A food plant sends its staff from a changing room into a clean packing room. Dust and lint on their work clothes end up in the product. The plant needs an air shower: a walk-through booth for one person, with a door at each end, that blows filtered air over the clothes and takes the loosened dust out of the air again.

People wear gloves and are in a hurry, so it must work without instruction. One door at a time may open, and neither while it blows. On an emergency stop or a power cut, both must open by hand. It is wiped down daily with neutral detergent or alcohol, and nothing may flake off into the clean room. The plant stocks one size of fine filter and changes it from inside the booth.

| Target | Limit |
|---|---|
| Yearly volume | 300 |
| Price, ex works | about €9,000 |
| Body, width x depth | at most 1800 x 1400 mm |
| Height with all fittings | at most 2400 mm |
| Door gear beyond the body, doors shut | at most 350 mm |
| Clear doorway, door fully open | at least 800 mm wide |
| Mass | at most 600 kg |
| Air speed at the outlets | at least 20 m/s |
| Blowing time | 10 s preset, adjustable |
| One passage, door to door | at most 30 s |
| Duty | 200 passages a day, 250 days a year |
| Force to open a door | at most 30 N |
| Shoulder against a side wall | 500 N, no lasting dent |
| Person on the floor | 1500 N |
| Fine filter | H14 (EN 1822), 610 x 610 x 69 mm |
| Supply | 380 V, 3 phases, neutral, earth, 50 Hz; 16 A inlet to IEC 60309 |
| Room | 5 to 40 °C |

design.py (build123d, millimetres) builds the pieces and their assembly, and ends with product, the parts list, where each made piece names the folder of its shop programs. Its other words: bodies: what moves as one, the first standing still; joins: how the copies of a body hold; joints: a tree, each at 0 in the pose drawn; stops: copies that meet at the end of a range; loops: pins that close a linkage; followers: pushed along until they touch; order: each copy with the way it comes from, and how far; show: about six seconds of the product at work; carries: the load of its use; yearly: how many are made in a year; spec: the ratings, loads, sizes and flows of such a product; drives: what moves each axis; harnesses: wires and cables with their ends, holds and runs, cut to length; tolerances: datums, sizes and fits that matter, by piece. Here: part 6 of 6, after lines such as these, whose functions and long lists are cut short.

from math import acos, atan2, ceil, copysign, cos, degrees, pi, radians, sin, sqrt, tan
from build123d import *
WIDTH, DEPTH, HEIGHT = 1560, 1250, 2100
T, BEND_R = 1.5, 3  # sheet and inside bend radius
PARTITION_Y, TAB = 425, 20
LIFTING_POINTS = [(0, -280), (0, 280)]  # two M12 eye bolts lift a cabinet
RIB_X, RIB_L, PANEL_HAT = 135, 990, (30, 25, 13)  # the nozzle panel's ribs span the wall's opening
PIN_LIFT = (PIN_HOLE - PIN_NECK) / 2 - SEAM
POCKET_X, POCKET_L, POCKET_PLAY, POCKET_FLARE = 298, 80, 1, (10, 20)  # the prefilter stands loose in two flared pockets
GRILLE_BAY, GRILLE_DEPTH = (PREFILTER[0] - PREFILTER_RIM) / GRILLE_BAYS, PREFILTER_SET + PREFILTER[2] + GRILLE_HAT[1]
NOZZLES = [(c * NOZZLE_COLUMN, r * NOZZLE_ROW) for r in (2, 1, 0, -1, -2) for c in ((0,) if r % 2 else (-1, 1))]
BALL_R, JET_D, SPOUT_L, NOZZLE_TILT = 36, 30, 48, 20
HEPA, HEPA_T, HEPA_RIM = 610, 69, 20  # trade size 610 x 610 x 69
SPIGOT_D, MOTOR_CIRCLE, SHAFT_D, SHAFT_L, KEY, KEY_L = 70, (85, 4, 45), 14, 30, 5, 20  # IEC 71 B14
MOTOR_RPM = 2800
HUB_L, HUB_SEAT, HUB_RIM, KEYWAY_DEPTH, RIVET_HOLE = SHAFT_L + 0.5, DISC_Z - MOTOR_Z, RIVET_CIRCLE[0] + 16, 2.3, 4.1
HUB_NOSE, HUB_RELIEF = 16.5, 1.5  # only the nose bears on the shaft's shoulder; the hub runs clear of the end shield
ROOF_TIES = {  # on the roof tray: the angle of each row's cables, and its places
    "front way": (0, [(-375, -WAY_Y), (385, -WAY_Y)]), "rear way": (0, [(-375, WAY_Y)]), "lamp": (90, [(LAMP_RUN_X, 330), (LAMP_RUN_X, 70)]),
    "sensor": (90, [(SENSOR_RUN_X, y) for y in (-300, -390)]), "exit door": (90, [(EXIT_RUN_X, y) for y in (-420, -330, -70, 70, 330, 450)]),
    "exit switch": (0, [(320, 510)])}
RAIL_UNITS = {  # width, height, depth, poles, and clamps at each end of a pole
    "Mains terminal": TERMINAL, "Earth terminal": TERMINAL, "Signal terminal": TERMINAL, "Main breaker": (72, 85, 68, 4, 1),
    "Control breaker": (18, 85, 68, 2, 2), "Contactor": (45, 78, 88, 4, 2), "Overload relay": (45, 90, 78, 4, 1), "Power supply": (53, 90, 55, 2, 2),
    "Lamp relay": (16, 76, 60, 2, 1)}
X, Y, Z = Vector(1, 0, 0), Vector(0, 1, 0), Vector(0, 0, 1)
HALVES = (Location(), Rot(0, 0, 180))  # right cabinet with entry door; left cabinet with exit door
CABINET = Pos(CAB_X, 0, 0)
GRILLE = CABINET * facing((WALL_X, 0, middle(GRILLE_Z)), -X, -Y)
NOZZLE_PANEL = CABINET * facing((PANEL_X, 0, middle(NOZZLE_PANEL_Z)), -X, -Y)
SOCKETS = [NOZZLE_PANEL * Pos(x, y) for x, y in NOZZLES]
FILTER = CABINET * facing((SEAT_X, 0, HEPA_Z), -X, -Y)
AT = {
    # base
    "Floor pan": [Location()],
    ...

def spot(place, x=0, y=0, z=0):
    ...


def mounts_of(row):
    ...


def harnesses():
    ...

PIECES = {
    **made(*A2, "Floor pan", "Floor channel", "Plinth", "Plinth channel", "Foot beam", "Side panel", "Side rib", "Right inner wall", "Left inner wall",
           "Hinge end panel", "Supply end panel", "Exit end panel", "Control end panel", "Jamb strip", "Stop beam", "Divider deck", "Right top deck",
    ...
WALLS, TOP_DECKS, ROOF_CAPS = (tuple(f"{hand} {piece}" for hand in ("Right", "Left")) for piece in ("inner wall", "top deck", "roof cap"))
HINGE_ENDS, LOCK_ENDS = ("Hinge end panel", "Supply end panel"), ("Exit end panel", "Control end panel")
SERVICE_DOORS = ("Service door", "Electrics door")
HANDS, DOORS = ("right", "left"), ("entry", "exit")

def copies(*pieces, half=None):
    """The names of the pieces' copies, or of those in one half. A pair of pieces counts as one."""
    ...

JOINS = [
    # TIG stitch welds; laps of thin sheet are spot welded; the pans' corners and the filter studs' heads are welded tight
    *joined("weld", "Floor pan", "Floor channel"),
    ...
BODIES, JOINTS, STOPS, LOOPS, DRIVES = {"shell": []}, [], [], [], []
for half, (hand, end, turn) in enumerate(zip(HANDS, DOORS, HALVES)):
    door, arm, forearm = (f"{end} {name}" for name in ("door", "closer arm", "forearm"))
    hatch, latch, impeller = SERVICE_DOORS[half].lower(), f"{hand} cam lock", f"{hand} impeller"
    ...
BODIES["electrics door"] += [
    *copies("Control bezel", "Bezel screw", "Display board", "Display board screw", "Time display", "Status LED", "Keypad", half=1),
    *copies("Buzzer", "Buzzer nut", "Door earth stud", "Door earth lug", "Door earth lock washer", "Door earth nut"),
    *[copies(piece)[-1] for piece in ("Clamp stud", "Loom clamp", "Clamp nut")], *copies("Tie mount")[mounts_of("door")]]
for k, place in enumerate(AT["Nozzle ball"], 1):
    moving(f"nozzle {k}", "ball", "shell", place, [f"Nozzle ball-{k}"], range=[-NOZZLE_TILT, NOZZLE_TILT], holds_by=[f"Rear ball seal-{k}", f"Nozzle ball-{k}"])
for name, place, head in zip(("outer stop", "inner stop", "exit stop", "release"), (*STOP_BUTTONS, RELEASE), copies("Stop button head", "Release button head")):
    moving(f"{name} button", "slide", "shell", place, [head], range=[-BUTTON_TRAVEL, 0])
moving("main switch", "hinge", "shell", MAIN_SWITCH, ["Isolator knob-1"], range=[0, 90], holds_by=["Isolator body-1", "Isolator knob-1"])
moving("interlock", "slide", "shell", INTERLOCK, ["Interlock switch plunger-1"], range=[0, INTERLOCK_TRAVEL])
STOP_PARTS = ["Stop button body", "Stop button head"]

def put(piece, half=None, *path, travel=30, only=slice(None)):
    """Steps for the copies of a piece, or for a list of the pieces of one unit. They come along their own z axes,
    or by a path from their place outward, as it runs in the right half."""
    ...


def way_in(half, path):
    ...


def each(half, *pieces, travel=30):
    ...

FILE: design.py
def group(name, half, path, first, *steps):
    """Built aside on its first piece, then put in by the path."""
    name = name if half is None else f"{name} {half + 1}"
    steps = [*first[:-1], {"put": first[-1]["put"]}, *[step for more in steps for step in more]]
    return [{"group": name, "steps": steps}, {"put": [f"@{name}"], **way_in(half, path)}]


def gunned(*pieces, half=None):
    return [{"put": [name], "in_place": "poured"} for name in copies(*pieces, half=half)]


def stick_mounts(*rows):
    return [step for row in rows for step in put("Tie mount", only=mounts_of(row))]


def close_clamp(k, *path):
    """The k-th of the two motor cable clamps and the two loom clamps: off its stud, and from there by the path."""
    piece, off = ("Motor cable clamp", "Loom clamp")[k // 2], AT["Clamp nut"][k].z_axis.direction * 30
    return put(piece, None, off, *path, only=slice(k % 2, k % 2 + 1)) + put("Clamp nut", None, off, *path, only=slice(k, k + 1))


def build_plinth(h):
    return group("plinth", h, [X * 50], put("Plinth", h), each(h, "Plinth nut"), put("Plinth channel", h, -Z * 60),
                 group("front foot beam", h, [-Z * 60], put("Foot beam", h, only=slice(1)), put("Foot weld nut", h, only=slice(2))),
                 group("rear foot beam", h, [-Z * 60], put("Foot beam", h, only=slice(1, 2)), put("Foot weld nut", h, only=slice(2, 4))),
                 put("Levelling foot", h, -Z * 100), put("Foot lock nut", h, Z * 60)) + put("Floor bolt", h, -X * 30, -Z * 60)


def build_cabinet(h):
    deck = each(None, "Earth stud", "Mounting stud", travel=-30) if h else put("Tapping nut")
    wall_nuts, end_nuts = ([] if h else [step] for step in put("Station nut"))
    bracket = group("loop bracket", None, [-X * 60], put("Loop bracket"), put("Clamp stud", travel=-30, only=slice(2, 3)))
    return group(
        "cabinet", h, [Z * 100], put("Side panel", h), put("Side rib", h, -X * 60),
        group("divider", h, [-X * 60], put("Divider deck", h), put("Divider nut", h)),
        group("pressure box", h, [-X * 350], put("Pressure box", h), put("Filter stud", h, X * 250), each(h, "Filter guide", "Seat beam", travel=120)),
        group("top deck", h, [Z * 20, -X * 350], put(TOP_DECKS, h), deck),
        put("Partition", h, -X * 350),
        group("inner wall", h, [-X * 60], put(WALLS, h), each(h, "Wall nut", "Piano hinge nut", "Hanging pin", "Prefilter rail", "Grille rest"), wall_nuts,
              put("Clamp stud", travel=-30, only=slice(h, h + 1)), bracket * h),
        group("hinge end", h, [-Y * 120], put(HINGE_ENDS, h), put("Isolator nut") * h, put("Jamb strip", h, X * 60, Y * 120),
              put("Stop beam", h, Z * 80), put("Door stop", h, -X * 30, only=slice(1))),
        group("lock end", h, [Y * 120], put(LOCK_ENDS, h), end_nuts, put("Door stop", h, -X * 30, only=slice(1, 2))))


def through_opening(piece, h, rise, reach=200):
    """Copies that go in by an opening of the inner wall, and from there toward the cabinet's ends."""
    ends = [(name, copysign(reach, place.position.Y)) for name, place in zip(copies(piece, half=h), AT[piece])]
    return [{"put": [name for name, end in ends if end == s * reach], **way_in(h, [Z * rise, Y * -s * reach, -X * 450])} for s in (-1, 1)]


def build_blower(h):
    wheel = group("impeller", h, [X * 60], put("Impeller disc", h), each(h, "Impeller blade", "Impeller shroud", travel=60),
                  put("Impeller hub", h, -X * 60), put("Hub rivet", h, X * 80))
    drive = group("drive", h, [-X * 300], put(["Motor case", "Motor shaft"], h), each(h, "Motor gland", "Motor blind plug"),
                  put("Shaft key", h, Y * 80), each(h, "Motor plate", "Motor screw", travel=60), wheel, each(h, "Hub washer", "Hub screw", travel=80))
    return group(
        "blower", h, [Z * 56, -X * 450], put("Motor cheek", h), each(h, "Cheek nut", "Scroll wrap"),
        group("inlet", h, [X * 60], put("Inlet cheek", h), each(h, "Inlet ring", "Inlet guard", travel=60)), put("Outlet flange", h),
        group("skid", h, [-Z * 60], put("Blower base", h), put("Blower base nut", h)), drive, put("Motor plate bolt", h, -X * 200),
        group("stool", h, [-X * 200], put("Motor stool", h), put("Stool nut", h, -Z * 150)), put("Stool bolt", h, Z * 30, -X * 200),
        put("Motor foot bolt", h, Z * 16.5, -Y * 100, only=slice(0, 4, 2)), put("Motor foot bolt", h, Z * 16.5, Y * 100, only=slice(1, 4, 2)))


def fit_blower(h):
    return [*through_opening("Plinth bolt", h, 150), *gunned("Plenum sealant", "Base sealant", half=h),
            *through_opening("Blanking plug", h, 150), *put("Rubber mount", h, Z * 150, -X * 450),
            *build_blower(h), *put("Mount nut", h, Z * 60, -X * 450), *put("Flexible connector", h, -X * 110, -Z * 80, -X * 400),
            *put("Connector bolt", h, Z * 30, -Y * 20, -X * 450, only=slice(2)), *put("Connector bolt", h, Z * 30, Y * 20, -X * 450, only=slice(2, 4)),
            *put("Connector bolt", h, -Z * 80, -X * 450, only=slice(4, 8))]


def build_control_panel(h, device, nut, way):
    """The panels aren't turned copies of each other: h is 0 for the outer and 1 for the inner one."""
    name = ("outer", "inner")[h]
    board = group(f"{name} display", None, [way * -30], put("Display board", h), each(h, "Time display", "Status LED"))
    return group(f"{name} control panel", None, [way * 60], put("Control bezel", h), put("Keypad", h), board, put("Display board screw", h),
                 put(device, travel=60, only=slice(1)), put(nut, travel=60, only=slice(1))) + put("Bezel screw", h)


def fit_stations():
    """The buttons are fitted to their plates on the bench, and wired in front of the openings."""
    return [*each(None, "Passage station gasket", "Exit station gasket", "Station stop washer", travel=120),
            *group("passage station", None, [-X * 120], put("Passage station plate"), put(STOP_PARTS, travel=60, only=slice(1, 2)),
                   put("Button nut", travel=60, only=slice(1, 2))),
            *group("exit station", None, [Y * 80], put("Exit station plate"), put(STOP_PARTS, travel=60, only=slice(2, 3)),
                   each(None, ["Release button body", "Release button head"], "Pilot light", travel=60), put("Button nut", travel=60, only=slice(2, 5)),
                   stick_mounts("station")),
            *put("Station screw", travel=120)]


def fit_electrics():
    """The mounting plate is wired on the bench, and goes in with its ducts open."""
    gear = group("switchgear", None, [Z * 400], put("Mounting plate"), each(None, "DIN rail nut", "Wiring duct nut", "Tie bracket nut"),
                 put("Board standoff", travel=-30), stick_mounts("plate"),
                 each(None, "DIN rail", "DIN rail screw", "Wiring duct", "Cross duct", "Wiring duct screw", "Tie bracket", "Tie bracket screw",
                      "Controller board", "Board screw", travel=120),
                 [step for piece in (*RAIL_UNITS, "End clamp") for k in (0, 1) for step in put(piece, travel=120, only=slice(k, None, 2))])
    return [*stick_mounts("right blower", "left blower", "cross run", "drop", "supply", "riser", "deck"), *put("Hose barb"),
            *build_control_panel(0, STOP_PARTS, "Button nut", -Y),
            *each(None, "Filter gauge", "Gauge nut", ["Isolator body", "Isolator knob"], "Isolator screw",
                  ["Interlock switch body", "Interlock switch plunger"], "Interlock nut", travel=80),
            *gear, *put("Mounting nut", None, Z * 11, X * 70, Z * 400), *each(None, "Earth lug", "Earth lock washer", "Earth nut")]


def build_roof():
    caps = [step for h in (0, 1) for step in group(
        "roof cap", h, [Z * 100], put(ROOF_CAPS, h), put("Roof nut", h, Z * 10, X * 100, -Z * 60, only=slice(4)),
        put("Roof nut", h, Z * 10, -X * 100, -Z * 60, only=slice(4, 8)), put("Roof nut", h, X * 100, -Z * 100, only=slice(8, 12)), put("Mains inlet nut") * h,
        [{"put": [name], "turn": {"at": spot(HALVES[h] * CABINET, x, y), "axis": Z, "angle": 60}, "from": -Z, "travel": 120}
         for name, (x, y) in zip(copies("Lifting beam", half=h), LIFTING_POINTS)],
        put("Lifting weld nut", h, -Z * 120), stick_mounts(("cap", "left cap")[h])) + through_opening("Roof bolt", h, (-95, -58)[h])]
    brackets = [step for h in (0, 1) for step in group("lock bracket", h, [Y * 40, Z * 120], put("Lock bracket", h), put("Lock bracket nut", h, Z * 90))]
    tray = group("roof tray", None, [Z * 150], put("Roof tray"), each(None, "Ceiling nut", "Shoe nut", "Cover nut"), brackets, put("Ceiling rib", travel=120),
                 stick_mounts(*ROOF_TIES, "front rib", "rear rib"))
    return [*caps, *tray, *each(None, "Tray bolt", "Grommet", "Blanking screw"), *gunned("Roof sealant"), *put("Head stop", travel=-30),
            *each(None, "Head stop screw", "Cable bush", "Roof duct tape", "Roof duct", "Photoelectric sensor", "Sensor nut", travel=120),
            *each(None, "Lamp", "Lock magnet", "Door switch", travel=-100), *each(None, "Lamp screw", "Lock screw", "Door switch screw", travel=100)]


def close_wiring():
    """What goes on once the cables lie in roof and shafts."""
    return [*each(None, "Mains inlet", "Mains inlet screw", travel=60),
            *close_clamp(0, -Y * 100, -X * 450), *close_clamp(1, -Y * 100, X * 450), *close_clamp(2, -Z * 100, X * 450),
            *[step for h in (0, 1) for step in put("Terminal box lid", h, Z * 60, -X * 450)], *fit_stations(),
            *put("Wiring duct lid", None, X * 20, Z * 40, X * 400), *put("Cross duct lid", travel=400),
            *put("Roof duct lid", travel=100), *group("roof cover", None, [Z * 60], put("Roof cover"), put("Cover rib")), *put("Cover screw")]


def close_wall(h):
    nozzles = group("nozzle panel", h, [Z * PIN_LIFT, -X * 120], put("Nozzle panel", h),
                    each(h, "Panel rib", "Nozzle gasket", ["Nozzle socket", "Nozzle ball", "Front ball seal", "Rear ball seal"], "Nozzle nut", travel=90))
    electrics = [*put("Door earth stud", travel=-30), *put("Clamp stud", travel=-30, only=slice(3, 4)), *stick_mounts("door"),
                 *build_control_panel(1, "Buzzer", "Buzzer nut", X)]
    hatch = group("service door", h, [Y * 13, -X * 100, -Z * 200, -Y * 1300], put(SERVICE_DOORS, h),
                  put(["Piano hinge wall leaf", "Piano hinge door leaf"], h, X * 30),
                  each(h, "Service door rib", ["Cam lock body", "Cam lock insert"], "Cam lock nut"), put("Lock cam", h, X * 30), put("Lock cam bolt", h),
                  electrics * h)
    return [*each(h, ["HEPA frame", "HEPA filter media", "HEPA gasket"], "Filter spacer", "Fixing bar", "Fixing bar nut", travel=300),
            *each(h, "Nozzle panel gasket", "Gasket stop washer", travel=120), *nozzles, *put("Panel screw", h, travel=120),
            *put(["Prefilter", "Prefilter media", "Prefilter gasket"], h, -X * 2, Z * 32, -X * 120),
            *group("grille", h, [-X * 120], put("Return grille", h), put("Grille spacer", h, X * 60), put("Grille rib", h, X * 60)),
            *put("Thumb screw", h, travel=120), *put("Service gasket", h, -X * 30), *put("Service end gasket", h, -X * 30),
            *put("Service door buffer", h, -X * 60), *hatch, *put("Piano hinge screw", h, travel=120)]


def connect_electrics_door():
    """With the door swung open."""
    return [*each(None, "Door earth lug", "Door earth lock washer", "Door earth nut"), *close_clamp(3)]


def build_door(h):
    first, second, outward, inward = slice(1), slice(1, 2), -Y * 80, Y * 80
    glass = group("glazing", h, [inward], put("Window", h), put("Upright glazing strip", h, X * 30, only=first),
                  put("Upright glazing strip", h, -X * 30, only=second), put("Cross glazing strip", h, -Z * 30, only=first),
                  put("Cross glazing strip", h, Z * 30, only=second))
    return group(
        "door", h, [-X * 4.5, -Y * 150], put("Hinge stile", h), put("Hinge strip", h, Z * 2000), put("Bottom rail", h, outward), put("Middle rail", h, outward),
        group("top rail", h, [outward], put("Top rail", h), put("Closer plate", h, X * 300), put("Lock plate", h, -X * 300)),
        put("Lock stile", h, -X * 80), each(h, "Stile cap", "Handle sleeve", travel=60),
        put("Door skin", h, outward, only=first), put("Door rib", h, inward), put("Door skin", h, inward, only=second),
        glass, put("Cross bead", h, inward), put("Upright bead", h, inward), put("Bead screw", h),
        group("outer handle", h, [outward], put("Handle", h, only=first), put("Outer rose", h, inward)),
        group("inner handle", h, [inward], put("Handle", h, only=second), put("Inner rose", h, outward)), put("Handle screw", h, inward),
        put("Hinge door leaf", h, X * 30), each(h, "Stile screw", "Armature washer"),
        group("armature", h, [inward], put("Armature", h), put("Armature guide pin", h)), each(h, "Armature screw", "Switch magnet", "Switch magnet screw"))


def hang_door(h):
    return [*put("Upright door seal", h, -Y * 80), *put("Cross door seal", h, -Y * 80), *put("Hinge frame leaf", h, -X * 30), *put("Jamb screw", h),
            *build_door(h), *put("Hinge pin", h, travel=140), *put(["Closer body", "Closer pinion"], h, -Y * 60), *put("Closer screw", h, travel=100),
            *put(["Closer arm", "Forearm sleeve", "Forearm rod", "Forearm nut", "Closer shoe"], h, Z * 100),
            *each(h, "Arm washer", "Arm screw", "Shoe screw", travel=60)]


ORDER = [
    *group("base", None, [], put("Floor pan"), put("Floor channel", travel=-60), build_plinth(0), build_plinth(1)),
    *[step for build in (build_cabinet, fit_blower) for h in (0, 1) for step in build(h)],
    *fit_electrics(), *build_roof(), *close_wiring(), *close_wall(0), *close_wall(1), *connect_electrics_door(), *hang_door(0), *hang_door(1),
]

product = {
    "name": "Stainless steel air shower room",
    "yearly": 300,
    "pieces": PIECES,
    "bodies": BODIES,
    "joins": JOINS,
    "joints": JOINTS,
    "stops": STOPS,
    "loops": LOOPS,
    "followers": [{"joint": "interlock", "between": ["Interlock switch plunger-1", "Electrics door-1"], "toward": 1}],
    "drives": DRIVES,
    # Mains, 380 V 3P+N+E, 3.2 A: roof inlet X0 > isolator Q0 > terminals X1 to X4 > main breaker Q1 (C6) in 2.5 mm2 >
    #   contactor K1 > overload relays F1 and F2 in 1.5 mm2 > motors M1 and M2, 1.4 A each, by a cable 4 x 1 each.
    # 220 V, 0.4 A: Q1 > control breaker Q2 (C2) in 1.5 mm2 > power supply G1 and lamp relay K2 in 0.75 mm2 > lamp E1 by a cord 3 x 0.75.
    # Earth: X0 > terminals XE1 to XE4, which the rail joins > studs on top deck and electrics door in 2.5 mm2, both motors and the lamp.
    # 24 V DC, 1 A of 2.5: G1 > controller in 0.75 mm2. Inputs: two door switches, sensor and release button S4.
    #   Outputs: two locks of 0.25 A, the coils of K1 and K2, pilot light P1 and buzzer P2; a screened cable 8 x 0.14 to each control panel.
    # Stop chain, 24 V, 0.7 A: G1 > outer stop S1 > inner stop S2 > interlock S5 of the electrics door > exit stop S3, on the clean side >
    #   both overload contacts > controller, by terminals X5 to X10. It feeds locks and K1: a break stops the blowers and frees both doors.
    # 24 V wires beside the mains in the panel's ducts are insulated for 500 V (EN 60204-1); outside these, the two go separate ways.
    # Two tubes lead from before and behind the right HEPA filter to the gauge.
    "harnesses": [harness.words() for harness in harnesses()],
    "order": ORDER,
    "show": [
        {"move": {"entry door": 90}, "light": True, "seconds": 1},
        {"move": {"entry door": 0}, "seconds": 1},
        {"move": {f"nozzle {k + 1}.tilt": 15 for k in range(2 * len(NOZZLES))}, "seconds": 0.5},
        {"move": {f"{hand} impeller": 3600 for hand in HANDS}, "seconds": 2, "steady": True},
        {"move": {"exit door": 90}, "seconds": 1},
        {"move": {"exit door": 0}, "seconds": 1}],
    "carries": [{"on": ["Floor pan-1"], "newtons": 1500}],
    "tolerances": {"Impeller hub": {"general": "ISO 2768-mK", "datums": [[0.5 - HUB_NOSE / 2, 0, 0], [-SHAFT_D / 2, 0, HUB_L / 2]],
                                    "features": [{"at": [0, 0, HUB_L / 2], "size": "H7", "ra": 1.6}]}},
    "spec": {
        "size": [WIDTH, None, None],
        "grams": 450000,
        "volts": 380, "watts": 1200, "rpm": MOTOR_RPM, "range_c": [5, 40], "bar": 0.007, "meets": ["air"],
        "wetted": copies("Nozzle panel", "Nozzle ball", "Partition"),
        "mates": [[name, "HEPA filter 610 x 610 x 69"] for name in copies("Pressure box")],
        "loads": [{"on": "Nozzle panel-1", "newtons": 500, "way": X, "at": spot(NOZZLE_PANEL, RIB_X)},  # a shoulder
                  {"on": "Return grille-1", "newtons": 300, "way": X, "at": spot(GRILLE, GRILLE_BAY / 2, 0, GRILLE_DEPTH + T)}],  # a knee
        "flows": [  # from the prefilter through the blower to the HEPA filter, and from there to the jets
            {"of": "air", "bar": 0.007, "in": spot(GRILLE, POCKET_X, z=-TAB), "out": spot(FILTER, z=-TAB)},
            {"of": "air", "bar": 0.004, "in": spot(FILTER, z=HEPA_T + TAB), "out": spot(SOCKETS[2]), "bore": JET_D}]},
}
